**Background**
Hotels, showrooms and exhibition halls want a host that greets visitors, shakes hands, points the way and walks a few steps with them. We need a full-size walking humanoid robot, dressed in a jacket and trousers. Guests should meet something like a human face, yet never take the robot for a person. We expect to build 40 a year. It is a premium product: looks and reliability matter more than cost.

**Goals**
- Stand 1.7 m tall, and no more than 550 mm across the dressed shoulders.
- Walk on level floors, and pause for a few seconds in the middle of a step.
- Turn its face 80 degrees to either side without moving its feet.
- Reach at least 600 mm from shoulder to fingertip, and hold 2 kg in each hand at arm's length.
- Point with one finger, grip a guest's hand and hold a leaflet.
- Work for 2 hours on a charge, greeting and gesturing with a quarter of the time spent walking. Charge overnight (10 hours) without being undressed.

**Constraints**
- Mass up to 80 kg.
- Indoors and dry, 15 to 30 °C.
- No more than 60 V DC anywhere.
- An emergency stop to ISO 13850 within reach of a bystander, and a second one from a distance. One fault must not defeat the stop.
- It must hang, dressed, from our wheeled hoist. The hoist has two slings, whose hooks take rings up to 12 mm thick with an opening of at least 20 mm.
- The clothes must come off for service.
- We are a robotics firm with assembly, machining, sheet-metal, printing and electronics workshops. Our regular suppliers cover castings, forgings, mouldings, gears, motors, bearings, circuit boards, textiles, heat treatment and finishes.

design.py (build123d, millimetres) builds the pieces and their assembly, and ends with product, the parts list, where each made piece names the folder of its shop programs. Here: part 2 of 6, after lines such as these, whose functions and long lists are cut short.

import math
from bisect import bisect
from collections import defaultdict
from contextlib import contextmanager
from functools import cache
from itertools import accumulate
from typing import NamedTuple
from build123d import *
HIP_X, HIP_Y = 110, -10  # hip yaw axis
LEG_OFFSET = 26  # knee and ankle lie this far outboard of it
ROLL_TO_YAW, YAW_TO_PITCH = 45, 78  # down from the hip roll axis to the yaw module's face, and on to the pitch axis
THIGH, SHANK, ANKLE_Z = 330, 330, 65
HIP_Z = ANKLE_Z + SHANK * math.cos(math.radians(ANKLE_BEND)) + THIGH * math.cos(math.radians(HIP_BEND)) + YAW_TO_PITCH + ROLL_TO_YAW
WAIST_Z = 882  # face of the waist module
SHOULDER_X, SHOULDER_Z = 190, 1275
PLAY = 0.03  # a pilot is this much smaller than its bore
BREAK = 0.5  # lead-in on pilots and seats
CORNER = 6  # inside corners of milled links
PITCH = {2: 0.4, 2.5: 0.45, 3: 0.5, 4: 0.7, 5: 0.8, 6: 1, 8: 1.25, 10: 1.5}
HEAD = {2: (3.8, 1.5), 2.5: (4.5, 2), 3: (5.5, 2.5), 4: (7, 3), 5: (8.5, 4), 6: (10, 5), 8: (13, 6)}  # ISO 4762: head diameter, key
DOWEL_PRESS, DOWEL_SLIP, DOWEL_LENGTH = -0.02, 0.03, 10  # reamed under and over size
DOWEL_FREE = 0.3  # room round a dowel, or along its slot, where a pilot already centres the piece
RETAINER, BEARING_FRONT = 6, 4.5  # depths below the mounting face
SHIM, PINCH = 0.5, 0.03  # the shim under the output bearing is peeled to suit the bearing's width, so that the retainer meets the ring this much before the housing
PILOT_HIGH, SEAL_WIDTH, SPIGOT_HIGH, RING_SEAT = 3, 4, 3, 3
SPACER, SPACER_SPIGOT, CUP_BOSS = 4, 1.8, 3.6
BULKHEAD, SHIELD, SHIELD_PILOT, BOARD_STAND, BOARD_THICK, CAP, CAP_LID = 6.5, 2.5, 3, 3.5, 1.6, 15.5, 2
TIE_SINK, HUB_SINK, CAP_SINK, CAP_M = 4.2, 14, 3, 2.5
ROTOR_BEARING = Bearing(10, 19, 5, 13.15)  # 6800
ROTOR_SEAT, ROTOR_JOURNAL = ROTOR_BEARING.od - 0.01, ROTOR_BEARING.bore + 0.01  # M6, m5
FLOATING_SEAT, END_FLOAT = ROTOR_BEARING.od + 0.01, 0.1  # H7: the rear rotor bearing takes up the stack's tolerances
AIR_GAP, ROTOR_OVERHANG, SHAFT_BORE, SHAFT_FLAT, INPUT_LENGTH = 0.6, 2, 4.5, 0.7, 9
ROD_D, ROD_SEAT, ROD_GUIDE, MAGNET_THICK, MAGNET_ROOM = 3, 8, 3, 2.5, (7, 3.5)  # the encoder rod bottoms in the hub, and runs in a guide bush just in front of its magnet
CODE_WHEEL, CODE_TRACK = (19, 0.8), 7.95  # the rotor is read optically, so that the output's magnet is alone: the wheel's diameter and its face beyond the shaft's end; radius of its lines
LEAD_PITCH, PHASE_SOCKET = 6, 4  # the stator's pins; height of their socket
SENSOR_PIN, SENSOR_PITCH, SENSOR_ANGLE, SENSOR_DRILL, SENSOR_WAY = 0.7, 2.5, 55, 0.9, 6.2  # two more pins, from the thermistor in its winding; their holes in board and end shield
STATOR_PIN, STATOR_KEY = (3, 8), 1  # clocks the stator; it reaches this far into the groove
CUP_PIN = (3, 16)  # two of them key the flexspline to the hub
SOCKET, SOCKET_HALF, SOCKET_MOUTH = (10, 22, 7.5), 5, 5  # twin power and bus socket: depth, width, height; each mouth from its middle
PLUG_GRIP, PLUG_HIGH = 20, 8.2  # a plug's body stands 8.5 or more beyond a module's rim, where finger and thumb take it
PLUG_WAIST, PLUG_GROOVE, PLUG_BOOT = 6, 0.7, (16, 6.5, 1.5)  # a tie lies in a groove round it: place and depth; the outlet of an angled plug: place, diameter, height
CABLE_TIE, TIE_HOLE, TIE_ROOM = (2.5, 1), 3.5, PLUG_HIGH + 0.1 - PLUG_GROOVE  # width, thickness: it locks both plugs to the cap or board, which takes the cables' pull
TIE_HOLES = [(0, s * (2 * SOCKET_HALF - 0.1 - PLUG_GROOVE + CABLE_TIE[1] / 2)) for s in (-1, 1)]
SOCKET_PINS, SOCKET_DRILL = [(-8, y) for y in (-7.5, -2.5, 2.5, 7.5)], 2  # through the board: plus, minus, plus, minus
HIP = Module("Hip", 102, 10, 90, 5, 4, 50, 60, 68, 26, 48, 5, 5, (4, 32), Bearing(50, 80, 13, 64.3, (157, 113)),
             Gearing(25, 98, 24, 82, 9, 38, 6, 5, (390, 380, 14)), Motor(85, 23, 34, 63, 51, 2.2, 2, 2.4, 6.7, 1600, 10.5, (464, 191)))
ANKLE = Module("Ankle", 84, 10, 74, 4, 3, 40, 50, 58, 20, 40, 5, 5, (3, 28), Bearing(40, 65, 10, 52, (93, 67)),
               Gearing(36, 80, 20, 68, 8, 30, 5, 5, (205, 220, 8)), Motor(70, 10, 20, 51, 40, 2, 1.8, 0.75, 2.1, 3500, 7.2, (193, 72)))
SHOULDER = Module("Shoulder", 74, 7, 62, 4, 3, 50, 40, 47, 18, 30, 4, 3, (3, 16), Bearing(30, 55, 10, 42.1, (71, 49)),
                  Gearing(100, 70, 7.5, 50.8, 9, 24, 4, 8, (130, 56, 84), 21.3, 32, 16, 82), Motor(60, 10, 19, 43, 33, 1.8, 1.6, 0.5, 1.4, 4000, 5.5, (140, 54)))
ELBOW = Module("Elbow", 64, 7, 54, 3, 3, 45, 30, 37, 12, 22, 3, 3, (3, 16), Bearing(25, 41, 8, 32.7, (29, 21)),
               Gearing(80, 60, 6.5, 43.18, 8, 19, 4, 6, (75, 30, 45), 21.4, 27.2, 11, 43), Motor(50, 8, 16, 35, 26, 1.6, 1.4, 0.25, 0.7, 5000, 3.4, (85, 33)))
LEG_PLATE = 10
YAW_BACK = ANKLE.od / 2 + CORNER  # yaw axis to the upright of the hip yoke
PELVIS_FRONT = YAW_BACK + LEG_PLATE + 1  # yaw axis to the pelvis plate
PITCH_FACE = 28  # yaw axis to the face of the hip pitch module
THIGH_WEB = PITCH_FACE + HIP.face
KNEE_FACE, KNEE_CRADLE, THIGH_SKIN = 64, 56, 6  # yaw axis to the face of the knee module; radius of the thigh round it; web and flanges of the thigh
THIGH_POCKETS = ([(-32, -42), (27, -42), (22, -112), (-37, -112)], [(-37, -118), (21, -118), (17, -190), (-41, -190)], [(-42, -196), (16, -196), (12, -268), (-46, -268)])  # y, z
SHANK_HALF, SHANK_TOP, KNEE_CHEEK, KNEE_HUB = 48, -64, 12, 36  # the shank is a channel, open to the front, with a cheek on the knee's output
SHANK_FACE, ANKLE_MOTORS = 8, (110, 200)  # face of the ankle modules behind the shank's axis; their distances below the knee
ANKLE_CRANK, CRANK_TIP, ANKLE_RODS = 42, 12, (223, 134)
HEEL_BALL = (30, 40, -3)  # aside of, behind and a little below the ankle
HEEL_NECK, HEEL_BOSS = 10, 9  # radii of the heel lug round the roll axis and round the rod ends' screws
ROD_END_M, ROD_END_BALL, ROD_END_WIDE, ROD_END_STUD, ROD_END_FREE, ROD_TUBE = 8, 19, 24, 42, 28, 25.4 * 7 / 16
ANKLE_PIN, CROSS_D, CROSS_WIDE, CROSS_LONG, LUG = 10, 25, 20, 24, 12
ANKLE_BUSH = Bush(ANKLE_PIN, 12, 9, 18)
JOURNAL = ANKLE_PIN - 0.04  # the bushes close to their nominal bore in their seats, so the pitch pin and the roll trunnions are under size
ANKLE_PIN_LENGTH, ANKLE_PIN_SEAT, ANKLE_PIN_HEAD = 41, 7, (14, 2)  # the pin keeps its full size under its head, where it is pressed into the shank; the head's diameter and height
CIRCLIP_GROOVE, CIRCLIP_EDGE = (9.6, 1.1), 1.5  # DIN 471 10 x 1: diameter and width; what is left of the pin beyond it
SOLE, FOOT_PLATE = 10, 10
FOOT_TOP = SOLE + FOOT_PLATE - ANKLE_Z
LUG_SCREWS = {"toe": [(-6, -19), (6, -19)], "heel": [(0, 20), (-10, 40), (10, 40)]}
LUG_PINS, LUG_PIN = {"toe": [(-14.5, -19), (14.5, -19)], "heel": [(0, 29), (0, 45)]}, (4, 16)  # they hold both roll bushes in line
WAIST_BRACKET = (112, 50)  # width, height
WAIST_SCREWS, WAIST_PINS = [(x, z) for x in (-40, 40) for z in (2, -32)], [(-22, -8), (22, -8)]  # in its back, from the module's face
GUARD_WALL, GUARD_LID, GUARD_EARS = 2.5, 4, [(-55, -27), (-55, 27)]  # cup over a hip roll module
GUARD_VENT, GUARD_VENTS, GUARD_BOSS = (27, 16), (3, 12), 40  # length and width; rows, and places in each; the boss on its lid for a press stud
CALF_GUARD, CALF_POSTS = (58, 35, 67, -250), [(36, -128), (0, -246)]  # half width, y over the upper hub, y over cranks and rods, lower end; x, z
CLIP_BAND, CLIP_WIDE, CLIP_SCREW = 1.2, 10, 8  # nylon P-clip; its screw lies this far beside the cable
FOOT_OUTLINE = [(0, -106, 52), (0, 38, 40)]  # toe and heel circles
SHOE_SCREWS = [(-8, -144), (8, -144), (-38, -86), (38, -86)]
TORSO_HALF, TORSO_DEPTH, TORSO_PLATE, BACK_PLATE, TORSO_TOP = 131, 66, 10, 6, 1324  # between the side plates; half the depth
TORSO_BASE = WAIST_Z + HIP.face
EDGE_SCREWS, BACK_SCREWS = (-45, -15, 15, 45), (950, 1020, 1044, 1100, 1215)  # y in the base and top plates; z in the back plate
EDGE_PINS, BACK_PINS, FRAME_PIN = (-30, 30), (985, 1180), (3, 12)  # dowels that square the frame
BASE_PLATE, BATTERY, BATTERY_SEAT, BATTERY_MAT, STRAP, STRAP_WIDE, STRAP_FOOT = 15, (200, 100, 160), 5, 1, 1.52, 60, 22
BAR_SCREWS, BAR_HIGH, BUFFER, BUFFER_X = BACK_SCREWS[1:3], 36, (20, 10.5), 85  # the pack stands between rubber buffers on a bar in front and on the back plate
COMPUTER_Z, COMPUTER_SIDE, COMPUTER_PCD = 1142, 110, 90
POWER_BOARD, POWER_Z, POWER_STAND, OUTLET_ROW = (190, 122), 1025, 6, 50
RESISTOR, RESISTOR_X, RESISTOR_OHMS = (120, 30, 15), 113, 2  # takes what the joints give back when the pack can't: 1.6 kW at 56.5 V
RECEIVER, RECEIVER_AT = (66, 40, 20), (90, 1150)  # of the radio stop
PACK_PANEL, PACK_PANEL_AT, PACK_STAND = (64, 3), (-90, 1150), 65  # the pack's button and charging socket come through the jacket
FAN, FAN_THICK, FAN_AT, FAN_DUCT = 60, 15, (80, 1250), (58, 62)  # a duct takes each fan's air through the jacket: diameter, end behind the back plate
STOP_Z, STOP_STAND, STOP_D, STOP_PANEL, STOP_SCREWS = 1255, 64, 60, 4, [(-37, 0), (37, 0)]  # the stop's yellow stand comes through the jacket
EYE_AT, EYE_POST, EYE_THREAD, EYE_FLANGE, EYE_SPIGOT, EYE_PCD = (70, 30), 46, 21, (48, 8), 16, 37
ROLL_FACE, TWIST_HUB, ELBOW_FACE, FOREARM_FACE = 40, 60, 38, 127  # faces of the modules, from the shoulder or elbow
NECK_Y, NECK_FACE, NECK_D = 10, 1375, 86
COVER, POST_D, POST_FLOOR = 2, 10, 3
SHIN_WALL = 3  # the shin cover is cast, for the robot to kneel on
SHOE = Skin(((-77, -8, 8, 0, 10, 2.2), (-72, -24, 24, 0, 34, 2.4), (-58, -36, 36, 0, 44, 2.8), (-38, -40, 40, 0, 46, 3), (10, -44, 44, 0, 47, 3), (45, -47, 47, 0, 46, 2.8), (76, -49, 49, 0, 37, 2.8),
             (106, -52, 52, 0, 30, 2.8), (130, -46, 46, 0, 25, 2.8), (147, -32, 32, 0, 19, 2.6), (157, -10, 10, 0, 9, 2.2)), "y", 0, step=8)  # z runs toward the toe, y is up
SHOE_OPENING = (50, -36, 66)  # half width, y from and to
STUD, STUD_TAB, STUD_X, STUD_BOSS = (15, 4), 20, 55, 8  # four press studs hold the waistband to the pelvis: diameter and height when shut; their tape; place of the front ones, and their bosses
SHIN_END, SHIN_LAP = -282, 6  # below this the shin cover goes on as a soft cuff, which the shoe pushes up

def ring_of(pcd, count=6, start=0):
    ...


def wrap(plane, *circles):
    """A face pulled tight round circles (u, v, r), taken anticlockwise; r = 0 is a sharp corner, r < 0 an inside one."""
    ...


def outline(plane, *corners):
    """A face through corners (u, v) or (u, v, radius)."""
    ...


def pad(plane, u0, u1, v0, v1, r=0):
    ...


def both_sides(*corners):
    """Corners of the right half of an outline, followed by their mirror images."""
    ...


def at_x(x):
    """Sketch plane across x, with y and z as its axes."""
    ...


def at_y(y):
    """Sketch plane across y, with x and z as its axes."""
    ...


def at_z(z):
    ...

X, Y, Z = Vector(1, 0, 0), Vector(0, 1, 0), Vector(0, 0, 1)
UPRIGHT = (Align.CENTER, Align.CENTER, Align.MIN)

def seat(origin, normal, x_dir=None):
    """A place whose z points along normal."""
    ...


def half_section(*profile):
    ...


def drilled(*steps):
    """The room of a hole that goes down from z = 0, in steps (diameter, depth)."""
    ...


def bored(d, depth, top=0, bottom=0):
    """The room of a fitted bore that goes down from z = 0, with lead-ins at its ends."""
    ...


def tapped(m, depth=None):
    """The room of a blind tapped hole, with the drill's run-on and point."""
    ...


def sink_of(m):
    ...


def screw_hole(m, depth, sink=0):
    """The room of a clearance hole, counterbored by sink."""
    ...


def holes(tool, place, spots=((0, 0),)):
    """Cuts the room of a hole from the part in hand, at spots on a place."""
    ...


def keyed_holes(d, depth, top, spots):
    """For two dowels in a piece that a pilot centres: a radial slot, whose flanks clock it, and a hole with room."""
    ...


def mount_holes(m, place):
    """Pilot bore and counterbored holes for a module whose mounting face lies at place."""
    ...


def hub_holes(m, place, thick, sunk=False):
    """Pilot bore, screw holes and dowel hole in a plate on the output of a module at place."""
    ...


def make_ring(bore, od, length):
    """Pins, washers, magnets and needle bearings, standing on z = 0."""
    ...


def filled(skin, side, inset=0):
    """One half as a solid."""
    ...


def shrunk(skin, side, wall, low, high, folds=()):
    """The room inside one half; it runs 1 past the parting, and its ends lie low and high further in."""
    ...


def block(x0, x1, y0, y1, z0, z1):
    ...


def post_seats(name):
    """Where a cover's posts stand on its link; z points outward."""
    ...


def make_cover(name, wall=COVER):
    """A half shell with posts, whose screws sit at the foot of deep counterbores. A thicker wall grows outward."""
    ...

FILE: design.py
# ================================================================ joint modules
def retainer_profile(m):
    lip = m.bearing.pitch + 2
    return [(lip, -BEARING_FRONT - PINCH), (m.bearing.od + 0.02, -BEARING_FRONT - PINCH), (m.bearing.od + 0.02, -RETAINER, 0.3), (m.od, -RETAINER, 0.3), (m.od, 0, BREAK), (m.pilot - PLAY, 0),
            (m.pilot - PLAY, PILOT_HIGH, BREAK), (m.seal, PILOT_HIGH, BREAK), (m.seal, PILOT_HIGH - SEAL_WIDTH), (lip, PILOT_HIGH - SEAL_WIDTH)]


def make_retainer(m):
    """Clamps the output bearing's outer ring, carries the seal, and centres the module in its link."""
    with BuildPart() as retainer:
        revolve(half_section(*retainer_profile(m)), Axis.Z)
        holes(screw_hole(m.tie_m, RETAINER, TIE_SINK), Pos(), ring_of(m.pcd))
        holes(screw_hole(m.mount_m, RETAINER), Pos(), ring_of(m.pcd, start=30))
    return retainer.part


def gear_housing_profile(m):
    lip, floor, rear = m.bearing.pitch + 3, m.bearing_back - SHIM, m.ring_front - RING_SEAT
    cup_room = [(lip, floor - 2.5), (m.gear.pitch_d + 3, floor - 2.5), (m.gear.pitch_d + 3, m.ring_front)] if m.gear.cup else [(lip, m.ring_front)]
    return [(m.od, rear, 0.3), (m.od, -RETAINER, 0.3), (m.bearing.od, -RETAINER, BREAK), (m.bearing.od, floor), (lip, floor), *cup_room,
            (m.gear.od + 0.02, m.ring_front), (m.gear.od + 0.02, rear, BREAK)]


def make_gear_housing(m):
    with BuildPart() as housing:
        revolve(half_section(*gear_housing_profile(m)), Axis.Z)
        holes(screw_hole(m.tie_m, -m.ring_front - RETAINER), Pos(0, 0, -RETAINER), ring_of(m.pcd))
        holes(tapped(m.mount_m), Pos(0, 0, -RETAINER), ring_of(m.pcd, start=30))
        holes(drilled((m.ring_pin[0] + DOWEL_PRESS, m.pin_reach)), Pos(0, 0, m.ring_front + m.pin_reach), m.ring_pins)
    return housing.part


def motor_housing_profile(m):
    front, floor, room, bore = m.ring_back + RING_SEAT, m.ring_back - BULKHEAD, m.motor.od - 2 * m.motor.rim + 1.2, m.motor.od + 0.05
    return [(m.od, m.end, 0.3), (m.od, front, 0.3), (m.gear.od + 0.02, front, BREAK), (m.gear.od + 0.02, m.ring_back), (16.5, m.ring_back), (16.5, floor + ROTOR_BEARING.width),
            (ROTOR_SEAT, floor + ROTOR_BEARING.width), (ROTOR_SEAT, floor, BREAK), (room, floor), (room, m.stack_front), (bore, m.stack_front), (bore, m.end, BREAK)]


def make_motor_housing(m):
    with BuildPart() as housing:
        revolve(half_section(*motor_housing_profile(m)), Axis.Z)
        holes(tapped(m.tie_m, round(m.tie_length + TIE_SINK + m.ring_back + 1.5 * PITCH[m.tie_m], 1)), Pos(0, 0, m.ring_back), ring_of(m.pcd))
        holes(tapped(CAP_M), seat((0, 0, m.end), -Z), ring_of(m.cap_pcd, 4, 45) + m.shield_screws)
        holes(drilled((m.ring_pin[0] + DOWEL_FREE, m.pin_reach + 0.5)), Pos(0, 0, m.ring_back), m.ring_pins)
        holes(drilled((STATOR_PIN[0] + DOWEL_PRESS, 12)), m.stator_pin * Pos(0, 0, 12))
    return housing.part


def end_shield_profile(m):
    back, floor, face = m.end - SHIELD, m.magnets + MAGNET_THICK + 0.5, m.end + SHIELD_PILOT
    boss, rim = m.rear_bearing + ROTOR_BEARING.width, m.motor.od - PLAY
    return [(16.5, floor), (m.motor.od - 14, floor), (m.motor.od - 14, m.board), (rim, m.board, BREAK), (rim, back), (m.od, back, 0.3), (m.od, m.end, 0.3), (m.motor.od + 0.02, m.end),
            (m.motor.od + 0.02, face, 0.3), (24, face), (24, boss), (FLOATING_SEAT, boss, BREAK), (FLOATING_SEAT, m.rear_bearing - END_FLOAT), (16.5, m.rear_bearing - END_FLOAT)]


def make_end_shield(m):
    """Carries the rear rotor bearing, and the driver board on its rim. Two screws of its own hold it while the cap is off."""
    face = m.end + SHIELD_PILOT
    with BuildPart() as shield:
        revolve(half_section(*end_shield_profile(m)), Axis.Z)
        holes(screw_hole(CAP_M, SHIELD), Pos(0, 0, m.end), ring_of(m.cap_pcd, 4, 45) + m.shield_screws)
        holes(drilled((CAP_M, face - m.board)), Pos(0, 0, face), ring_of(2 * m.board_screw, 2, 90))
        holes(drilled((m.motor.wire + 2.3, face - m.board)), Pos(0, 0, face), m.leads)  # clear of the leads' pads
        holes(drilled((SENSOR_WAY, face - m.board)), m.sensor * Pos(0, 0, face))
    return shield.part


def cap_profile(m):
    bore = m.motor.od + 0.1
    return [(0, m.back), (m.od, m.back, 0.6), (m.od, m.back + CAP, 0.3), (bore, m.back + CAP, BREAK), (bore, m.back + CAP_LID), (0, m.back + CAP_LID)]


def make_cap(m):
    with BuildPart() as cap:
        revolve(half_section(*cap_profile(m)), Axis.Z)
        holes(screw_hole(CAP_M, CAP, CAP_SINK), seat((0, 0, m.back), -Z), ring_of(m.cap_pcd, 4, 45))
        holes(drilled((HEAD[CAP_M][0] + 0.3, sink_of(CAP_M))), Pos(0, 0, m.back + CAP), m.shield_screws)  # over the shield's screws
        extrude(pad(at_z(m.back + CAP_LID), 0, m.od, -SOCKET[1] / 2 - 1, SOCKET[1] / 2 + 1), CAP, Z, mode=Mode.SUBTRACT)  # way to the socket
        holes(drilled((TIE_HOLE, CAP_LID)), m.tie, TIE_HOLES)
    return cap.part


def make_cable_tie(half, room):
    """Drawn shut through two holes in a wall, whose face is z = 0."""
    wide, thick = CABLE_TIE
    with BuildPart() as tie:
        extrude(pad(at_x(-wide / 2), -half - thick / 2, half + thick / 2, -CAP_LID - thick, room + thick, 1), wide, X)
        extrude(pad(at_x(-wide / 2), thick / 2 - half, half - thick / 2, -CAP_LID, room), wide, X, mode=Mode.SUBTRACT)
        with Locations((0.6, 0, room + PLUG_GROOVE)):
            Box(4.7, 5, 3, align=UPRIGHT)
    return tie.part


def hub_profile(m):
    return [(0, m.hub_back), (m.bearing.bore - 0.01, m.hub_back, BREAK), (m.bearing.bore - 0.01, -BEARING_FRONT), (m.hub, -BEARING_FRONT), (m.hub, m.face, BREAK),
            (m.spigot - PLAY, m.face), (m.spigot - PLAY, m.face + SPIGOT_HIGH, BREAK), (0, m.face + SPIGOT_HIGH)]


def hub_spots(m):
    """Screws between hub and gearing; a planetary set leaves one of six places free for the dowel."""
    return ring_of(m.gear.pcd, m.gear.count) if m.gear.cup else ring_of(m.gear.pcd)[1:]


def make_hub(m):
    with BuildPart() as hub:
        revolve(half_section(*hub_profile(m)), Axis.Z)
        holes(tapped(m.out_m), Pos(0, 0, m.face), ring_of(m.out_pcd, start=30))
        holes(drilled((m.dowel + DOWEL_PRESS, DOWEL_LENGTH / 2 + 1)), Pos(0, 0, m.face), [(m.out_pcd / 2, 0)])
        holes(drilled((ROD_D + DOWEL_SLIP, ROD_SEAT)), seat((0, 0, m.hub_back), -Z))
        if m.gear.cup:
            holes(tapped(m.gear.m, 7.5), seat((0, 0, m.hub_back), -Z), hub_spots(m))
            holes(drilled((CUP_PIN[0] + DOWEL_PRESS, 7)), Pos(0, 0, m.hub_back + 7), m.cup_pins)
        else:
            holes(screw_hole(m.gear.m, m.face - m.hub_back, HUB_SINK), Pos(0, 0, m.face), hub_spots(m))
    return hub.part


def spacer_profile(m):
    top, low = m.bearing_back + SPACER_SPIGOT, m.bearing_back - SPACER
    return [(5, low - 3), (m.gear.bore - PLAY, low - 3, BREAK), (m.gear.bore - PLAY, low), (m.hub, low, 0.3), (m.hub, m.bearing_back), (m.bearing.bore - 0.01, m.bearing_back),
            (m.bearing.bore - 0.01, top, 0.3), (5, top)]


def make_spacer(m):
    """Clamps the output bearing's inner ring and centres the flexspline."""
    with BuildPart() as spacer:
        revolve(half_section(*spacer_profile(m)), Axis.Z)
        holes(screw_hole(m.gear.m, SPACER + SPACER_SPIGOT), Pos(0, 0, m.bearing_back + SPACER_SPIGOT), hub_spots(m))
        holes(drilled((CUP_PIN[0] + DOWEL_SLIP, SPACER + SPACER_SPIGOT)), Pos(0, 0, m.bearing_back + SPACER_SPIGOT), m.cup_pins)
    return spacer.part


def rotor_shaft_profile(m):
    tip, front, collar = m.ring_back + INPUT_LENGTH, m.ring_back - BULKHEAD, m.stack_front + ROTOR_OVERHANG
    drum, back, rear, journal = m.motor.bore - PLAY, m.stack_back - ROTOR_OVERHANG + 0.5, m.rear_bearing + ROTOR_BEARING.width, ROTOR_JOURNAL
    room, deep = MAGNET_ROOM
    return [(room, m.magnets), (journal, m.magnets, 0.3), (journal, rear), (12.5, rear), (12.5, back), (drum, back, BREAK), (drum, collar), (drum + 2, collar), (drum + 2, collar + 1.5),
            (12.5, collar + 1.5), (12.5, front), (journal, front), (journal, m.ring_back + 0.5), (m.gear.shaft - PLAY, m.ring_back + 0.5), (m.gear.shaft - PLAY, tip, 0.3),
            (SHAFT_BORE, tip), (SHAFT_BORE, m.magnets + deep), (room, m.magnets + deep)]


def make_rotor_shaft(m):
    with BuildPart() as shaft:
        revolve(half_section(*rotor_shaft_profile(m)), Axis.Z)
        extrude(pad(at_z(m.ring_back + 0.5), m.gear.shaft / 2 - SHAFT_FLAT, 10, -10, 10), INPUT_LENGTH, Z, mode=Mode.SUBTRACT)  # drive flat
        if not m.gear.cup:  # lightening holes
            holes(drilled((m.motor.bore / 2 - 12.5, m.motor.length)), Pos(0, 0, m.stack_front + ROTOR_OVERHANG + 1.5), ring_of(m.motor.bore / 2 + 8))
    return shaft.part


def make_encoder_rod(m):
    """Brings the output's angle through the hollow shaft to the board."""
    return make_ring(0, ROD_D, m.rod_length)


def sensor_pins(place=Pos()):
    return [tuple((place * Pos(0, s * SENSOR_PITCH / 2)).position)[:2] for s in (1, -1)]


def make_code_wheel():
    """Its hub bottoms on the end of the rotor shaft, at z = 0; the lines are on its underside."""
    (d, proud), bore = CODE_WHEEL, ROTOR_BEARING.bore + 0.04
    with BuildPart() as wheel:
        revolve(half_section((MAGNET_ROOM[0], -proud), (d, -proud), (d, 0), (13, 0), (13, MAGNET_THICK), (bore, MAGNET_THICK, 0.3), (bore, 0), (MAGNET_ROOM[0], 0)), Axis.Z)
    return wheel.part


def make_driver_board(m):
    with BuildPart() as board:
        with BuildSketch():
            Circle(m.board_d / 2)
            with Locations(*ring_of(2 * m.board_screw, 2, 90)):
                Circle(1.35, mode=Mode.SUBTRACT)
            with Locations(*m.leads):
                Circle(m.motor.wire / 2 + 0.1, mode=Mode.SUBTRACT)
            with Locations(*sensor_pins(m.board_sensor)):
                Circle(SENSOR_DRILL / 2, mode=Mode.SUBTRACT)
            with Locations(*((m.socket + x, y) for x, y in SOCKET_PINS)):
                Circle(SOCKET_DRILL / 2, mode=Mode.SUBTRACT)
        extrude(amount=BOARD_THICK)
    return board.part


def make_stator(m):
    s, out, inner = m.motor, m.motor.od - 2 * m.motor.rim, m.motor.gap_d + 2.6
    top, low = m.stack_front + m.winding, m.stack_back - m.winding
    with BuildPart() as stator:
        revolve(half_section((s.gap_d, m.stack_back), (inner, m.stack_back), (inner, low, 1), (out, low, 1), (out, m.stack_back), (s.od, m.stack_back), (s.od, m.stack_front),
                             (out, m.stack_front), (out, top, 1), (inner, top, 1), (inner, m.stack_front), (s.gap_d, m.stack_front)), Axis.Z)
        extrude(pad(at_z(m.stack_back), s.od / 2 - STATOR_KEY - 0.2, s.od, -STATOR_PIN[0] / 2 - 0.02, STATOR_PIN[0] / 2 + 0.02), s.stack, Z, mode=Mode.SUBTRACT)  # clocking groove
        with BuildSketch(at_z(low + 2)):  # phase and thermistor pins, potted with the winding
            with Locations(*m.leads):
                Circle(s.wire / 2)
            with Locations(*sensor_pins(m.sensor)):
                Circle(SENSOR_PIN / 2)
        extrude(amount=m.board - BOARD_THICK - PHASE_SOCKET + 0.5 - low - 2)
        chamfer(stator.edges().group_by(Axis.Z)[0], 0.2)
    return stator.part


def make_phase_socket(m):
    """Stands on the board's outer face; the stator's pins come up through the board into it, so that the board pulls off."""
    with BuildPart() as socket:
        with BuildSketch():
            SlotArc(ThreePointArc(*m.leads), m.motor.wire + 2)
            with Locations(*m.leads):
                Circle(m.motor.wire / 2 + 0.02, mode=Mode.SUBTRACT)
        extrude(amount=PHASE_SOCKET)
    return socket.part


def make_sensor_socket():
    """Likewise, for the pins of the winding's thermistor."""
    with BuildPart() as socket:
        with BuildSketch():
            Rectangle(SENSOR_PITCH, 2 * SENSOR_PITCH)
            with Locations(*sensor_pins()):
                Circle(SENSOR_PIN / 2 + 0.02, mode=Mode.SUBTRACT)
        extrude(amount=PHASE_SOCKET)
    return socket.part


def make_rotor(m):
    with BuildPart() as rotor:
        with BuildSketch(at_z(m.stack_back - ROTOR_OVERHANG)):
            Circle(m.motor.gap_d / 2 - AIR_GAP)
            Circle(m.motor.bore / 2, mode=Mode.SUBTRACT)
        extrude(amount=m.motor.stack + 2 * ROTOR_OVERHANG)
    return rotor.part


def make_ring_gear(m):
    """The planetary set's ring, or the strain wave set's circular spline; bought gearing is drawn without teeth."""
    with BuildPart() as ring:
        revolve(half_section((m.gear.pitch_d + 0.1, m.ring_back), (m.gear.od, m.ring_back, 0.4), (m.gear.od, m.ring_front, 0.4), (m.gear.pitch_d + 0.1, m.ring_front)), Axis.Z)
        holes(screw_hole(m.tie_m, m.gear.width), Pos(0, 0, m.ring_front), ring_of(m.pcd, 12 if m.gear.cup else 6))
        keyed_holes(m.ring_pin[0], m.gear.width, m.ring_front, m.ring_pins)
    return ring.part


def sun_d(m):
    return m.gear.pitch_d / (math.sqrt(m.gear.ratio) - 1)


def make_gear_output(m):
    """The flexspline, or the carrier with the planets of both stages."""
    g, face = m.gear, m.bearing_back - SPACER
    with BuildPart() as output:
        if g.cup:
            d = g.pitch_d - 0.3
            revolve(half_section((g.bore, face), (g.boss, face), (g.boss, face - 0.4), (d, face - 0.4, 1.5), (d, m.ring_back + 0.5), (d - 1.4, m.ring_back + 0.5), (d - 1.4, face - 1.1, 1.1),
                                 (g.boss, face - 1.1), (g.boss, face - CUP_BOSS), (g.bore, face - CUP_BOSS)), Axis.Z)
            holes(screw_hole(g.m, CUP_BOSS), Pos(0, 0, face), hub_spots(m))
            holes(drilled((CUP_PIN[0] + 0.01, CUP_BOSS)), Pos(0, 0, face), m.cup_pins)
        else:
            top, plate, between = m.bearing_back + SPACER_SPIGOT, face - 4, m.ring_back + INPUT_LENGTH + 0.5
            revolve(half_section((5, top), (m.bearing.bore, top, 0.3), (m.bearing.bore, m.bearing_back), (m.hub, m.bearing_back), (m.hub, face - 0.5), (g.pitch_d - 4, face - 0.5),
                                 (g.pitch_d - 4, plate), (sun_d(m), plate), (sun_d(m), between + 1.5), (g.pitch_d - 4, between + 1.5), (g.pitch_d - 4, between), (5, between)), Axis.Z)
            for start, high, low in ((0, plate, between + 1.5), (60, between, m.ring_back + 0.5)):
                with BuildSketch(at_z(low)):
                    with PolarLocations((g.pitch_d + sun_d(m)) / 4, 3, start):
                        Circle((g.pitch_d - sun_d(m)) / 4 - 0.2)
                extrude(amount=high - low)
            holes(drilled((g.m, 8.5)), Pos(0, 0, top), hub_spots(m))
    return output.part


def make_gear_input(m):
    """The wave generator with its hub toward the cup, or the first sun; bored with a flat."""
    g, low, top = m.gear, m.ring_back + 0.5, m.ring_back + INPUT_LENGTH
    with BuildPart() as gear:
        if g.cup:
            revolve(half_section((0, low), (g.pitch_d - 2, low), (g.pitch_d - 2, m.ring_front), (18, m.ring_front), (18, top), (0, top)), Axis.Z)
        else:
            revolve(half_section((0, low), (sun_d(m), low), (sun_d(m), top, 0.4), (0, top)), Axis.Z)
        with BuildSketch(at_z(low)):
            Circle(g.shaft / 2)
            with Locations((g.shaft - SHAFT_FLAT + 0.02, 0)):
                Rectangle(g.shaft, g.shaft, mode=Mode.SUBTRACT)
        extrude(amount=INPUT_LENGTH, mode=Mode.SUBTRACT)
    return gear.part


def make_seal(m):
    """Oversize in its bore as sold; the lip is drawn as it lies on the hub."""
    with BuildPart() as seal:
        revolve(half_section((m.seal + 0.2, 0), (m.seal + 0.2, SEAL_WIDTH), (m.hub + 1.5, SEAL_WIDTH), (m.hub - 0.2, 1.2), (m.hub - 0.2, 0.6), (m.hub + 2.6, 2.8), (m.seal - 2, 2.8), (m.seal - 2, 0)), Axis.Z)
    return seal.part


def plug_nose(play=0):
    """The keyed outline of one mouth, about the cable's axis."""
    wide, high = SOCKET[1] / 4 - 1.2 + play, SOCKET[2] / 2 - 0.8 + play
    return outline(at_x(0), (-wide, -high), (wide - 1.3, -high), (wide, 1.3 - high), (wide, high - 1.3), (wide - 1.3, high), (-wide, high))


def contacts(play=0):
    """Plus and minus below, CAN high and CAN low above, on the floor of one mouth."""
    with BuildSketch(at_x(-SOCKET_MOUTH)) as pins:
        for d, pitch, z in ((SOCKET_DRILL, 5, -1), (0.8, 4, 1.8)):
            with Locations((-pitch / 2, z), (pitch / 2, z)):
                Circle(d / 2 + play)
    return pins.sketch


def mouth_seat(k):
    """Half 1 of a twin socket takes the chain in, half -1 leads it on."""
    return Pos(0, k * SOCKET_HALF, SOCKET[2] / 2)


def make_socket():
    """Two keyed sockets side by side, each with two power and two CAN contacts; their mouths lie at x = 0."""
    deep, wide, high = SOCKET
    with BuildPart() as socket:
        extrude(pad(at_z(0), -deep, 0, -wide / 2, wide / 2), high, Z)
        for k in (1, -1):
            extrude(mouth_seat(k) * plug_nose(0.1), SOCKET_MOUTH, -X, mode=Mode.SUBTRACT)
            extrude(mouth_seat(k) * contacts(0.02), 4, -X, mode=Mode.SUBTRACT)
    return socket.part


def make_plug(angled=False):
    """Moulded onto a cable, or onto the resistor that ends a bus; the cable of an angled one leaves upward."""
    half, low = SOCKET_HALF - 0.1, 0.1 - SOCKET[2] / 2
    top, groove = low + PLUG_HIGH, CABLE_TIE[0] + 0.2
    with BuildPart() as plug:
        extrude(plug_nose(), SOCKET_MOUTH, -X)
        extrude(contacts(), 3.5, -X)
        extrude(pad(at_x(0), -half, half, low, top, 0.6), PLUG_GRIP, X)
        waist = at_x(PLUG_WAIST - groove / 2)
        extrude(pad(waist, -9, 9, -9, 9) - pad(waist, PLUG_GROOVE - half, half - PLUG_GROOVE, low + PLUG_GROOVE, top - PLUG_GROOVE), groove, X, mode=Mode.SUBTRACT)
        with Locations(*((PLUG_GRIP - 2 * k, 0, z) for k in (1, 2, 3) for z in (low, top)[:2 - angled])):  # ribbed for the fingers
            Box(1, 2 * SOCKET_HALF, 0.8, mode=Mode.SUBTRACT)
        if angled:
            with Locations((PLUG_BOOT[0], 0, top)):
                Cylinder(PLUG_BOOT[1] / 2, PLUG_BOOT[2], align=UPRIGHT)
    return plug.part


# ================================================================ pelvis and legs
# Where the modules sit in their links: z along the output, x toward the dowel.
ROLL_SEAT = seat((0, PELVIS_FRONT + HIP.plate, 0), -Y, Z)  # from the hip's roll and yaw axes
YAW_SEAT = seat((0, 0, -ROLL_TO_YAW), -Z)
PITCH_SEAT = seat((PITCH_FACE, 0, 0), X, -Z)  # from the pitch axis
KNEE_SEAT = seat((KNEE_FACE, 0, -THIGH), X, -Z)
WAIST_SEAT = seat((0, HIP_Y, WAIST_Z), Z)
SOCKET_ACROSS = Rot(0, 0, 90)  # the waist's socket points back, a hip roll's inward
ANKLE_SEATS = [seat((0, SHANK_FACE, -down), Y) for down in ANKLE_MOTORS]  # from the knee
ANKLE_SOCKETS = Rot(0, 0, -90), Rot(0, 0, -120)  # both point up, the lower one past the inner side of the upper module
PELVIS_FACE = HIP_Y + PELVIS_FRONT
ANKLE_FORK = CROSS_WIDE / 2 + 1.1
ANKLE_HALF = ANKLE_FORK + 8  # over the fork's cheeks
KNEE_OUTPUT = Pos(-LEG_OFFSET, 0, THIGH) * KNEE_SEAT  # on the shank
# By link: size and places of its cable clips, whose x points from the cable to the screw
CLIPS = {"thigh": (7, [seat((THIGH_WEB, y, z), -X, Y) for y, z in ((-20, -128), (-38, -232))]), "upper arm": (5, [seat((-ELBOW_FACE - ELBOW.face, 2.5 + CLIP_SCREW, -200), X, -Y)])}


def make_clip(d):
    """Drawn shut. The cable runs along y."""
    r, screw = d / 2 + CLIP_BAND, d / 2 + CLIP_SCREW
    with BuildPart() as clip:
        extrude(outline(at_z(0), (0, -CLIP_WIDE / 2), (screw + 5, -CLIP_WIDE / 2, 4), (screw + 5, CLIP_WIDE / 2, 4), (0, CLIP_WIDE / 2)), 2 * CLIP_BAND, Z)
        with Locations(seat((0, 0, r), Y)):
            Cylinder(r - 0.01, CLIP_WIDE)
            Cylinder(d / 2, CLIP_WIDE, mode=Mode.SUBTRACT)
        holes(screw_hole(4, 2 * CLIP_BAND), Pos(screw, 0, 2 * CLIP_BAND))
    return clip.part


def clip_holes(name, tool):
    d, places = CLIPS[name]
    for place in places:
        holes(tool, place, [(d / 2 + CLIP_SCREW, 0)])


def make_pelvis_plate():
    """Carries both hip roll modules; its origin lies between their axes."""
    top, r = WAIST_Z - HIP_Z + HIP.plate, HIP.od / 2 + 3
    behind = seat((0, PELVIS_FRONT + HIP.plate, 0), Y, -X)
    with BuildPart() as plate:
        extrude(wrap(at_y(PELVIS_FRONT), (-HIP_X, 0, r), (-32, -48, -20), (32, -48, -20), (HIP_X, 0, r), (48, top - 8, 8), (-48, top - 8, 8)), HIP.plate, Y)
        for s in (1, -1):
            mount_holes(HIP, Pos(s * HIP_X, 0, 0) * ROLL_SEAT * SOCKET_ACROSS)
            holes(drilled((4, HIP.plate)), behind, [(s * (HIP_X + x), z) for x, z in GUARD_EARS])
        holes(screw_hole(6, HIP.plate), behind * Pos(0, WAIST_Z - HIP_Z), WAIST_SCREWS)
        holes(drilled((HIP.dowel + DOWEL_SLIP, HIP.plate)), behind * Pos(0, WAIST_Z - HIP_Z), WAIST_PINS)
        extrude(pad(at_y(PELVIS_FRONT), -24, 24, -12, 38, 10), HIP.plate, Y, mode=Mode.SUBTRACT)
    return plate.part


def make_waist_bracket():
    """A cup that the waist module hangs in, with its sides cut up to clear the hip yaw modules; the origin is the module's."""
    half, high, top = WAIST_BRACKET[0] / 2, WAIST_BRACKET[1], HIP.plate
    behind = seat((0, PELVIS_FRONT, 0), Y, -X)
    with BuildPart() as bracket:
        extrude(outline(at_z(top), (-half, -half, 12), (half, -half, 12), (half, PELVIS_FRONT), (-half, PELVIS_FRONT)), high, -Z)
        extrude(outline(at_x(-half), *both_sides((38, top - high - 4), (22, -12, 10))), 2 * half, X, mode=Mode.SUBTRACT)
        holes(drilled((HIP.od + 2, high)), Pos())
        for place in post_seats("Pelvis cover"):
            holes(tapped(3), WAIST_SEAT.inverse() * place)
        mount_holes(HIP, SOCKET_ACROSS)
        holes(tapped(6), behind, WAIST_SCREWS)
        holes(drilled((HIP.dowel + DOWEL_PRESS, DOWEL_LENGTH / 2 + 1)), behind, WAIST_PINS)
    return bracket.part


def make_pelvis_cover():
    """With two bosses for the trousers' press studs."""
    with BuildPart() as cover:
        add(make_cover("Pelvis cover"))
        for place in stud_seats(-1):
            with Locations(place * Pos(0, 0, -STUD_BOSS)):
                Cylinder(STUD[0] / 2, STUD_BOSS, align=UPRIGHT)
            holes(drilled((4, 7)), place)
    return cover.part


def make_hip_guard():
    """Takes a fall on the seat past the roll module's cap to the pelvis plate. It stands on z = 0; the cables leave by a slot toward -x, the motor's heat by the vents."""
    bore, high = HIP.od + 1, 2 - HIP.back
    with BuildPart() as guard:
        Cylinder(bore / 2 + GUARD_WALL, high + GUARD_LID, align=UPRIGHT)
        fillet(guard.edges().sort_by(Axis.Z)[-1], GUARD_LID + 1)
        for x, y in GUARD_EARS:
            extrude(wrap(at_z(0), (x, y, 6), (0.7 * x, 0.7 * y, 10)), POST_FLOOR + 1, Z)
        holes(drilled((bore, high)), Pos(0, 0, high))
        extrude(pad(at_x(0), -SOCKET[1] / 2 - 2, SOCKET[1] / 2 + 2, 0, high), bore, -X, mode=Mode.SUBTRACT)
        holes(screw_hole(4, POST_FLOOR + 1), Pos(0, 0, POST_FLOOR + 1), GUARD_EARS)
        rows, places = GUARD_VENTS
        for k in range(places - 1):
            with BuildSketch(Plane(Rot(0, 0, 180 + 360 * (k + 1.5) / (places + 1)) * seat((0, 0, high / 2 + 2), X, Z))):
                with GridLocations(GUARD_VENT[0] + 5, 0, rows, 1):
                    SlotOverall(*GUARD_VENT)
            extrude(amount=bore, mode=Mode.SUBTRACT)
        stud = stud_seats(1)[0].position.Y - PELVIS_FACE - HIP.plate
        revolve(half_section((0, high + GUARD_LID), (GUARD_BOSS, high + GUARD_LID), (GUARD_BOSS / 2, stud), (0, stud)), Axis.Z)
        holes(drilled((4, 7)), Pos(0, 0, stud))
    return guard.part


def make_hip_yoke():
    """From the roll output to the yaw module."""
    shelf, back, half = -ROLL_TO_YAW, YAW_BACK + LEG_PLATE, ANKLE.od / 2 + 2
    with BuildPart() as yoke:
        extrude(outline(at_x(-half), (-half, shelf - ANKLE.plate), (back, shelf - ANKLE.plate), (back, 34), (YAW_BACK, 34), (YAW_BACK, shelf, CORNER), (-half, shelf)), 2 * half, X)
        extrude(wrap(at_z(-60), (0, 0, half), (half, back, 0), (-half, back, 0)), 100, Z, mode=Mode.INTERSECT)
        extrude(wrap(at_y(-50), (0, 0, 34), (-half, shelf + CORNER, 0), (-half, -60, 0), (half, -60, 0), (half, shelf + CORNER, 0)), 120, Y, mode=Mode.INTERSECT)
        hub_holes(HIP, ROLL_SEAT, LEG_PLATE)
        mount_holes(ANKLE, YAW_SEAT)
    return yoke.part


def make_hip_bracket():
    """From the yaw output to the pitch module; its origin lies on both axes."""
    top, out, r, half = YAW_TO_PITCH - ANKLE.face, PITCH_FACE + HIP.plate, HIP.od / 2 + 2, 36
    under = top - LEG_PLATE
    with BuildPart() as bracket:
        extrude(outline(at_y(-r), (-28, top), (-28, under), (PITCH_FACE, under, CORNER), (PITCH_FACE, -r), (out, -r), (out, top)), 2 * r, Y)
        extrude(wrap(at_x(-30), (0, 0, r), (half, under - CORNER, 0), (half, top, 0), (-half, top, 0), (-half, under - CORNER, 0)), 70, X, mode=Mode.INTERSECT)
        nose = wrap(at_z(under), (0, 0, 28), (PITCH_FACE - CORNER, -half, 0), (PITCH_FACE - CORNER, half, 0))
        extrude(pad(at_z(under), -30, PITCH_FACE - CORNER, -r, r) - nose, LEG_PLATE, Z, mode=Mode.SUBTRACT)
        hub_holes(ANKLE, Pos(0, 0, YAW_TO_PITCH + ROLL_TO_YAW) * YAW_SEAT, LEG_PLATE)
        mount_holes(HIP, PITCH_SEAT)
    return bracket.part


def make_left_thigh():
    """A pocketed beam from the pitch output to the cradle of the knee module; it is hollowed at the back for the folded shank."""
    outer = KNEE_FACE + HIP.plate
    with BuildPart() as thigh:
        extrude(wrap(at_x(THIGH_WEB), (0, 0, 36), (0, -THIGH, KNEE_CRADLE), (48, 74 - THIGH, -30)), outer - THIGH_WEB, X)
        holes(drilled((HIP.hub + 2, outer - THIGH_WEB - LEG_PLATE)), seat((outer, 0, 0), X))
        holes(drilled((HIP.od + 1, KNEE_FACE - THIGH_WEB)), KNEE_SEAT)
        for corners in THIGH_POCKETS:
            extrude(outline(at_x(outer), *((y, z, CORNER) for y, z in corners)), outer - THIGH_WEB - THIGH_SKIN, -X, mode=Mode.SUBTRACT)
        hub_holes(HIP, PITCH_SEAT, LEG_PLATE)
        mount_holes(HIP, KNEE_SEAT)
        for place in post_seats("thigh cover"):
            holes(drilled((3, THIGH_SKIN)), place)
        clip_holes("thigh", drilled((4, THIGH_SKIN)))
    return thigh.part


def make_right_thigh():
    return mirror(make_left_thigh(), Plane.YZ)


def calf_seats():
    return [seat((x, SHANK_FACE + ANKLE.plate, z), Y) for x, z in CALF_POSTS]

def make_left_shank():
    """Cheek on the knee's output, channel round both ankle modules, and ankle fork; the origin is the knee."""
    cheek, back, shin, (upper, lower) = KNEE_FACE + HIP.face - LEG_OFFSET, SHANK_FACE + ANKLE.plate, ANKLE_HALF, ANKLE_MOTORS
    out, taper = cheek + KNEE_CHEEK, -upper - 30
    with BuildPart() as shank:
        extrude(wrap(at_x(-SHANK_HALF), (0, 0, KNEE_HUB), (-back - 40, taper, -40), (-back, -lower - 58, 0), (-22, -SHANK + 30, -12), (0, -SHANK, 12), (22, -SHANK + 30, -12), (back, -lower - 58, 0),
                     (back + 40, taper, -40)), out + SHANK_HALF, X)
        foot = [(SHANK_HALF, -lower - 28, 20), (shin, -lower - 76, 20), (shin, -SHANK - 15)]
        extrude(outline(at_y(-40), (cheek, 40), (out, 40), (out, SHANK_TOP - 16, 20), (SHANK_HALF, taper - 10, 20), *both_sides(*foot), (-SHANK_HALF, SHANK_TOP, CORNER), (cheek, SHANK_TOP, CORNER)),
                80, Y, mode=Mode.INTERSECT)
        for s in (1, -1):
            extrude(outline(at_y(s * back), (-60, 40), (-60, taper), (cheek, taper), (cheek, 40)), 30, s * Y, mode=Mode.SUBTRACT)
        extrude(wrap(at_y(SHANK_FACE), (0, -upper, ANKLE.od / 2 + 1), (0, -lower, ANKLE.od / 2 + 1)), 40, -Y, mode=Mode.SUBTRACT)
        extrude(pad(at_y(-40), -ANKLE_FORK, ANKLE_FORK, -SHANK - 40, -SHANK + 36, CORNER), 70, Y, mode=Mode.SUBTRACT)
        extrude(pad(at_y(-40), -12, 12, -SHANK + 44, -lower - 52, CORNER), 40 + SHANK_FACE, Y, mode=Mode.SUBTRACT)
        hub_holes(HIP, KNEE_OUTPUT, KNEE_CHEEK, sunk=True)
        for place, turn in zip(ANKLE_SEATS, ANKLE_SOCKETS):
            mount_holes(ANKLE, place * turn)
        holes(bored(ANKLE_PIN + DOWEL_PRESS, 2 * shin, BREAK, BREAK), seat((shin, 0, -SHANK), X))
        for place in post_seats("Shin cover"):
            holes(tapped(3), place)
        for place in calf_seats():
            holes(tapped(3, 6), place)
    return shank.part


def make_right_shank():
    return mirror(make_left_shank(), Plane.YZ)


def make_shin_cover():
    with BuildPart() as cover:
        add(make_cover("Shin cover", SHIN_WALL))
        add(block(-60, 60, -100, 0, -SHANK, SHIN_END), mode=Mode.SUBTRACT)
    return cover.part


def calf_room(wall):
    """The outside of the calf guard, or with a wall its inside. It is shallow where the folded knee brings the thigh."""
    (half, shallow, deep, low), back, (upper, lower) = CALF_GUARD, SHANK_FACE + ANKLE.plate, ANKLE_MOTORS
    side, top, step, inner = half - wall, -50 - wall, 57 - lower - wall, 8 - wall
    with BuildPart() as room:
        extrude(outline(at_y(back - wall), (14 - side, low - 20, 11 - wall), (side - 16, low - 20, 11 - wall), (side, -lower - 16, 30), (side, step, 11 - wall), (inner, step, 4 + wall),
                        (inner, top, 11 - wall), (-side, top, 11 - wall), (-side, -upper - 20, 30)), deep - back, Y)
        fillet(room.faces().sort_by(Axis.Y)[-1].edges(), 8 - wall)
        extrude(pad(at_y(back - wall), -20, SHANK_HALF - 2 - wall, step - 20, 31 - upper - wall, 10 - wall), shallow - back, Y)
    return room.part


def make_left_calf_guard():
    """Keeps cloth and fingers out of the ankle's cranks and rods."""
    with BuildPart() as guard:
        add(calf_room(0))
        add(calf_room(COVER).cut(*(place * Pos(0, 0, -5) * Solid.make_cylinder(POST_D / 2, 80) for place in calf_seats())), mode=Mode.SUBTRACT)
        add(block(-80, 80, 0, 80, -SHANK, CALF_GUARD[3] - 2), mode=Mode.SUBTRACT)
        for place in calf_seats():
            holes(screw_hole(3, 80, 80 - POST_FLOOR), place * Pos(0, 0, 80))
    return guard.part


def make_ankle_crank():
    with BuildPart() as crank:
        extrude(wrap(at_z(ANKLE.face), (0, 0, 26), (ANKLE_CRANK, 0, 10)), LEG_PLATE, Z)
        with Locations((ANKLE_CRANK, 0, ANKLE.face)):
            Cylinder(8, CRANK_TIP, align=UPRIGHT)
        hub_holes(ANKLE, Pos(), LEG_PLATE, sunk=True)
        holes(drilled((ROD_END_M, CRANK_TIP)), Pos(ANKLE_CRANK, 0, ANKLE.face + CRANK_TIP))
    return crank.part


def ankle_rod_profile(length):
    return [(0, ROD_END_FREE), (ROD_TUBE, ROD_END_FREE, BREAK), (ROD_TUBE, length - ROD_END_FREE, BREAK), (0, length - ROD_END_FREE)]


def make_ankle_rod(length):
    """length is from ball to ball."""
    with BuildPart() as rod:
        revolve(half_section(*ankle_rod_profile(length)), Axis.Z)
        holes(tapped(ROD_END_M), Pos(0, 0, length - ROD_END_FREE))
        holes(tapped(ROD_END_M), seat((0, 0, ROD_END_FREE), -Z))
    return rod.part


def ankle_cross_profile():
    half = CROSS_LONG / 2
    return [(0, -half - LUG), (JOURNAL, -half - LUG, BREAK), (JOURNAL, -half), (CROSS_D, -half, BREAK), (CROSS_D, half, BREAK), (JOURNAL, half), (JOURNAL, half + LUG, BREAK), (0, half + LUG)]


ANKLE_PIN_GROOVES = CIRCLIP_EDGE, ANKLE_PIN_LENGTH - CIRCLIP_GROOVE[1]  # where each begins: for the circlip, and for the grinding wheel's run-out under the head


def ankle_pin_profile(journal=JOURNAL, tight=ANKLE_PIN):
    neck, head, top = ANKLE_PIN_LENGTH - ANKLE_PIN_SEAT, ANKLE_PIN_HEAD[0], ANKLE_PIN_LENGTH + ANKLE_PIN_HEAD[1]
    shoulder = [(journal, neck), (tight, neck)] if tight > journal else []
    return [(0, 0), (journal, 0, BREAK + (journal - JOURNAL) / 2), *shoulder, (tight, ANKLE_PIN_LENGTH), (head, ANKLE_PIN_LENGTH), (head, top, BREAK), (0, top)]


def make_ankle_pin():
    """The pitch axis, kept in the fork by its head and a circlip; with the circlip off, a drift on its thin end drives it out."""
    floor, wide = CIRCLIP_GROOVE
    with BuildPart() as pin:
        revolve(half_section(*ankle_pin_profile()), Axis.Z)
        for z in ANKLE_PIN_GROOVES:
            revolve(half_section((floor, z), (ANKLE_PIN + 1, z), (ANKLE_PIN + 1, z + wide), (floor, z + wide)), Axis.Z, mode=Mode.SUBTRACT)
    return pin.part


def make_ankle_cross():
    """Roll trunnions along z, bore for the pitch bushes along x."""
    with BuildPart() as cross:
        revolve(half_section(*ankle_cross_profile()), Axis.Z)
        Box(CROSS_WIDE, 60, 60, mode=Mode.INTERSECT)
        holes(bored(ANKLE_BUSH.od, CROSS_WIDE, 0.3, 0.3), seat((CROSS_WIDE / 2, 0, 0), X))
    return cross.part


LUG_FACE = CROSS_LONG / 2 + 1.1
HEEL_NECK_LONG = HEEL_BALL[1] - HEEL_BOSS - LUG_FACE


def lug_holes(name):
    under = seat((0, 0, FOOT_TOP), -Z, -X)
    holes(tapped(5), under, LUG_SCREWS[name])
    holes(drilled((LUG_PIN[0] + DOWEL_SLIP, LUG_PIN[1] - FOOT_PLATE + 1)), under, LUG_PINS[name])


def make_toe_lug():
    """The foot's pieces, except the sole, have their origin at the ankle."""
    with BuildPart() as lug:
        extrude(wrap(at_y(-LUG_FACE), (0, 0, 9.5), (-21, -14, -12), (-19, FOOT_TOP + 10, 0), (-19, FOOT_TOP, 0), (19, FOOT_TOP, 0), (19, FOOT_TOP + 10, 0), (21, -14, -12)), LUG, -Y)
        holes(bored(ANKLE_BUSH.od, LUG, 0.3), seat((0, -LUG_FACE, 0), Y))
        lug_holes("toe")
    return lug.part


def make_heel_lug():
    """Its neck is round about the roll axis, so that it rolls inside the shank's fork when the toes point down."""
    half, (behind, level), r = HEEL_BALL[0] - ROD_END_WIDE / 2, HEEL_BALL[1:], HEEL_NECK
    with BuildPart() as lug:
        extrude(wrap(at_y(LUG_FACE), (0, 0, r), (-r, FOOT_TOP, 0), (r, FOOT_TOP, 0)), HEEL_NECK_LONG, Y)
        extrude(pad(at_z(FOOT_TOP), -half, half, behind - HEEL_BOSS, behind + HEEL_BOSS), r - FOOT_TOP, Z)
        side = (LUG_FACE, r, 0), (LUG_FACE, FOOT_TOP, 0), (behind + HEEL_BOSS, FOOT_TOP, 0), (behind, level, HEEL_BOSS), (behind - 14, r, 0)
        extrude(wrap(at_x(-half), *side), 2 * half, X, mode=Mode.INTERSECT)
        holes(bored(ANKLE_BUSH.od, LUG + 2, 0.3), seat((0, LUG_FACE, 0), -Y))
        holes(drilled((ROD_END_M, 2 * half)), seat((half, behind, level), X))
        lug_holes("heel")
    return lug.part


def make_foot_plate():
    with BuildPart() as plate:
        extrude(wrap(at_z(FOOT_TOP), *FOOT_OUTLINE), FOOT_PLATE, -Z)
        for s in (1, -1):
            extrude(outline(at_z(FOOT_TOP), (s * 4, -134, CORNER), (s * 31, -134, CORNER), (s * 29, -36, CORNER), (s * 4, -36, CORNER)), FOOT_PLATE - 3, -Z, mode=Mode.SUBTRACT)
        holes(screw_hole(5, FOOT_PLATE, sink_of(5)), seat((0, 0, FOOT_TOP - FOOT_PLATE), -Z), [(x, -y) for x, y in LUG_SCREWS["toe"] + LUG_SCREWS["heel"]])
        holes(drilled((LUG_PIN[0] + DOWEL_PRESS, FOOT_PLATE)), Pos(0, 0, FOOT_TOP), LUG_PINS["toe"] + LUG_PINS["heel"])
        holes(drilled((3, FOOT_PLATE)), Pos(0, 0, FOOT_TOP), SHOE_SCREWS)
    return plate.part


def make_sole():
    with BuildPart() as sole:
        extrude(wrap(at_z(0), *FOOT_OUTLINE), SOLE, Z)
        holes(drilled((7.5, SOLE)), Pos(0, 0, SOLE), LUG_SCREWS["toe"] + LUG_SCREWS["heel"])  # for the key
    return sole.part


def make_shoe_cover():
    """Over the foot plate, with an opening for the ankle and four screws in the toe."""
    lay, half, front, back = Pos(0, 0, FOOT_TOP) * Rot(90, 0, 0), *SHOE_OPENING
    with BuildPart() as shoe:
        add(lay * filled(SHOE, 1))
        room = lay * filled(shrunk(SHOE, 1, COVER, COVER, COVER), 1)
        add(room.cut(*(Solid.make_cylinder(POST_D / 2, 60, Plane((x, y, FOOT_TOP - 2))) for x, y in SHOE_SCREWS)), mode=Mode.SUBTRACT)
        extrude(pad(at_z(FOOT_TOP + 22), -half, half, front, back, 24), 60, Z, mode=Mode.SUBTRACT)
        holes(screw_hole(3, 60, 60 - POST_FLOOR), Pos(0, 0, FOOT_TOP + 60), SHOE_SCREWS)
    return shoe.part


# ================================================================ torso
SHOULDER_SEAT = seat((TORSO_HALF - SHOULDER_X, 0, 0), X)  # from the shoulder
BACK_FRONT = TORSO_DEPTH - BACK_PLATE
BATTERY_Z, BAR_Z = TORSO_BASE + BASE_PLATE - BATTERY_SEAT + BATTERY_MAT, sum(BAR_SCREWS) / 2
STRAP_SCREWS = [(s * (BATTERY[0] / 2 + 14), y) for s in (1, -1) for y in (-18, 18)]
ON_BACK, IN_BACK = seat((0, TORSO_DEPTH, 0), Y, -X), seat((0, BACK_FRONT, 0), -Y)  # the back plate's faces; y is up on both
COMPUTER_SCREWS = [(u, v) for u in (-COMPUTER_PCD / 2, COMPUTER_PCD / 2) for v in (-COMPUTER_PCD / 2, COMPUTER_PCD / 2)]
FAN_SCREWS, CONVERTER_SCREWS, IMU_SCREWS = [(-25, -25), (25, 25)], [(-40, 0), (40, 0)], [(-17, 0), (17, 0)]
RECEIVER_SEAT, PANEL_SEAT, RESISTOR_SEAT = (ON_BACK * Pos(*spot) * Rot(0, 0, 90) for spot in (RECEIVER_AT, PACK_PANEL_AT, (-RESISTOR_X, POWER_Z)))
RESISTOR_SCREWS = [(s * (RESISTOR[0] / 2 - 4.5), 0) for s in (1, -1)]
CABLE_WINDOW = COMPUTER_Z + COMPUTER_PCD / 2 + 7  # its lower edge clears the computers' upper screws
RECEIVER_SCREWS, PANEL_SCREWS, STAND_SCREWS = [(-28.5, 0), (28.5, 0)], [(-27, 0), (27, 0)], [(-12, 0), (12, 0)]
# where the stop, the pack's panel and the fans' ducts come through back cover and jacket: place on the back plate's face, diameter
BACK_OPENINGS = [((0, STOP_Z), STOP_D + 1), (PACK_PANEL_AT, PACK_PANEL[0] + 1), *(((s * FAN_AT[0], FAN_AT[1]), FAN_DUCT[0] + 1) for s in (1, -1))]
COLUMN_SCREWS, EYE_SCREWS = ring_of(72, 4, 45), ring_of(EYE_PCD, 4, 45)


def edge_holes(z):
    for s in (1, -1):
        holes(tapped(4), seat((s * TORSO_HALF, 0, z), s * X), [(y, 0) for y in EDGE_SCREWS])
        holes(drilled((FRAME_PIN[0] + DOWEL_SLIP, FRAME_PIN[1] / 2)), seat((s * TORSO_HALF, 0, z), s * X), [(y, 0) for y in EDGE_PINS])


def make_base_plate():
    top = TORSO_BASE + BASE_PLATE
    with BuildPart() as plate:
        extrude(pad(at_z(TORSO_BASE), -TORSO_HALF, TORSO_HALF, -TORSO_DEPTH + 6, BACK_FRONT - 1), BASE_PLATE, Z)
        extrude(pad(at_z(top), -BATTERY[0] / 2 - 0.3, BATTERY[0] / 2 + 0.3, -BATTERY[1] / 2 - 0.3, BATTERY[1] / 2 + 0.3, 8), BATTERY_SEAT, -Z, mode=Mode.SUBTRACT)
        for s in (1, -1):
            extrude(pad(at_z(top), *sorted((s * 42, s * 88)), -36, 36, 10), BASE_PLATE, -Z, mode=Mode.SUBTRACT)  # air from the hem
        hub_holes(HIP, WAIST_SEAT, BASE_PLATE - BATTERY_SEAT, sunk=True)
        holes(tapped(4), Pos(0, 0, top), STRAP_SCREWS)
        edge_holes(TORSO_BASE + TORSO_PLATE / 2)
    return plate.part


def make_side_plate():
    """Carries a shoulder pitch module; the origin lies on its axis."""
    x, low, top, d = TORSO_HALF - SHOULDER_X, TORSO_BASE - SHOULDER_Z, TORSO_TOP - SHOULDER_Z, TORSO_DEPTH
    with BuildPart() as plate:
        extrude(outline(at_x(x), (-d, low, 4), (d, low, 4), (d, top - 16), (d - 12, top), (12 - d, top), (-d, top - 16)), SHOULDER.plate, X)
        for z0, z1 in ((low + 26, low + 128), (low + 140, low + 234), (low + 246, -48)):
            extrude(pad(at_x(x), 18 - d, d - 18, z0, z1, 16), SHOULDER.plate, X, mode=Mode.SUBTRACT)
        mount_holes(SHOULDER, SHOULDER_SEAT)
        outside = seat((x + SHOULDER.plate, 0, 0), X)
        holes(screw_hole(4, SHOULDER.plate, sink_of(4)), outside, [(y, z) for y in EDGE_SCREWS for z in (low + TORSO_PLATE / 2, top - TORSO_PLATE / 2)])
        holes(screw_hole(3, SHOULDER.plate), outside, [(s * (d - BACK_PLATE / 2), z - SHOULDER_Z) for s in (1, -1) for z in BACK_SCREWS])
        holes(drilled((FRAME_PIN[0] + DOWEL_PRESS, SHOULDER.plate)), outside, [(y, z) for y in EDGE_PINS for z in (low + TORSO_PLATE / 2, top - TORSO_PLATE / 2)]
              + [(s * (d - BACK_PLATE / 2), z - SHOULDER_Z) for s in (1, -1) for z in BACK_PINS])
        for name in ("Chest cover", "Belly cover", "Upper back cover", "Lower back cover"):
            for place in post_seats(name)[2:]:
                holes(tapped(3), Pos(-SHOULDER_X, 0, -SHOULDER_Z) * place)
    return plate.part


def make_top_plate():
    with BuildPart() as plate:
        extrude(pad(at_z(TORSO_TOP), -TORSO_HALF, TORSO_HALF, -54, 54), TORSO_PLATE, -Z)
        holes(drilled((44, TORSO_PLATE)), Pos(0, NECK_Y, TORSO_TOP))
        holes(drilled((4, TORSO_PLATE)), Pos(0, NECK_Y, TORSO_TOP), COLUMN_SCREWS)
        for s in (1, -1):
            holes(bored(EYE_SPIGOT, TORSO_PLATE, BREAK), Pos(s * EYE_AT[0], EYE_AT[1], TORSO_TOP))
            holes(drilled((6, TORSO_PLATE)), Pos(s * EYE_AT[0], EYE_AT[1], TORSO_TOP), EYE_SCREWS)
            extrude(pad(at_z(TORSO_TOP), *sorted((s * 48, s * 112)), -42, -8, 10), TORSO_PLATE, -Z, mode=Mode.SUBTRACT)
        edge_holes(TORSO_TOP - TORSO_PLATE / 2)
    return plate.part
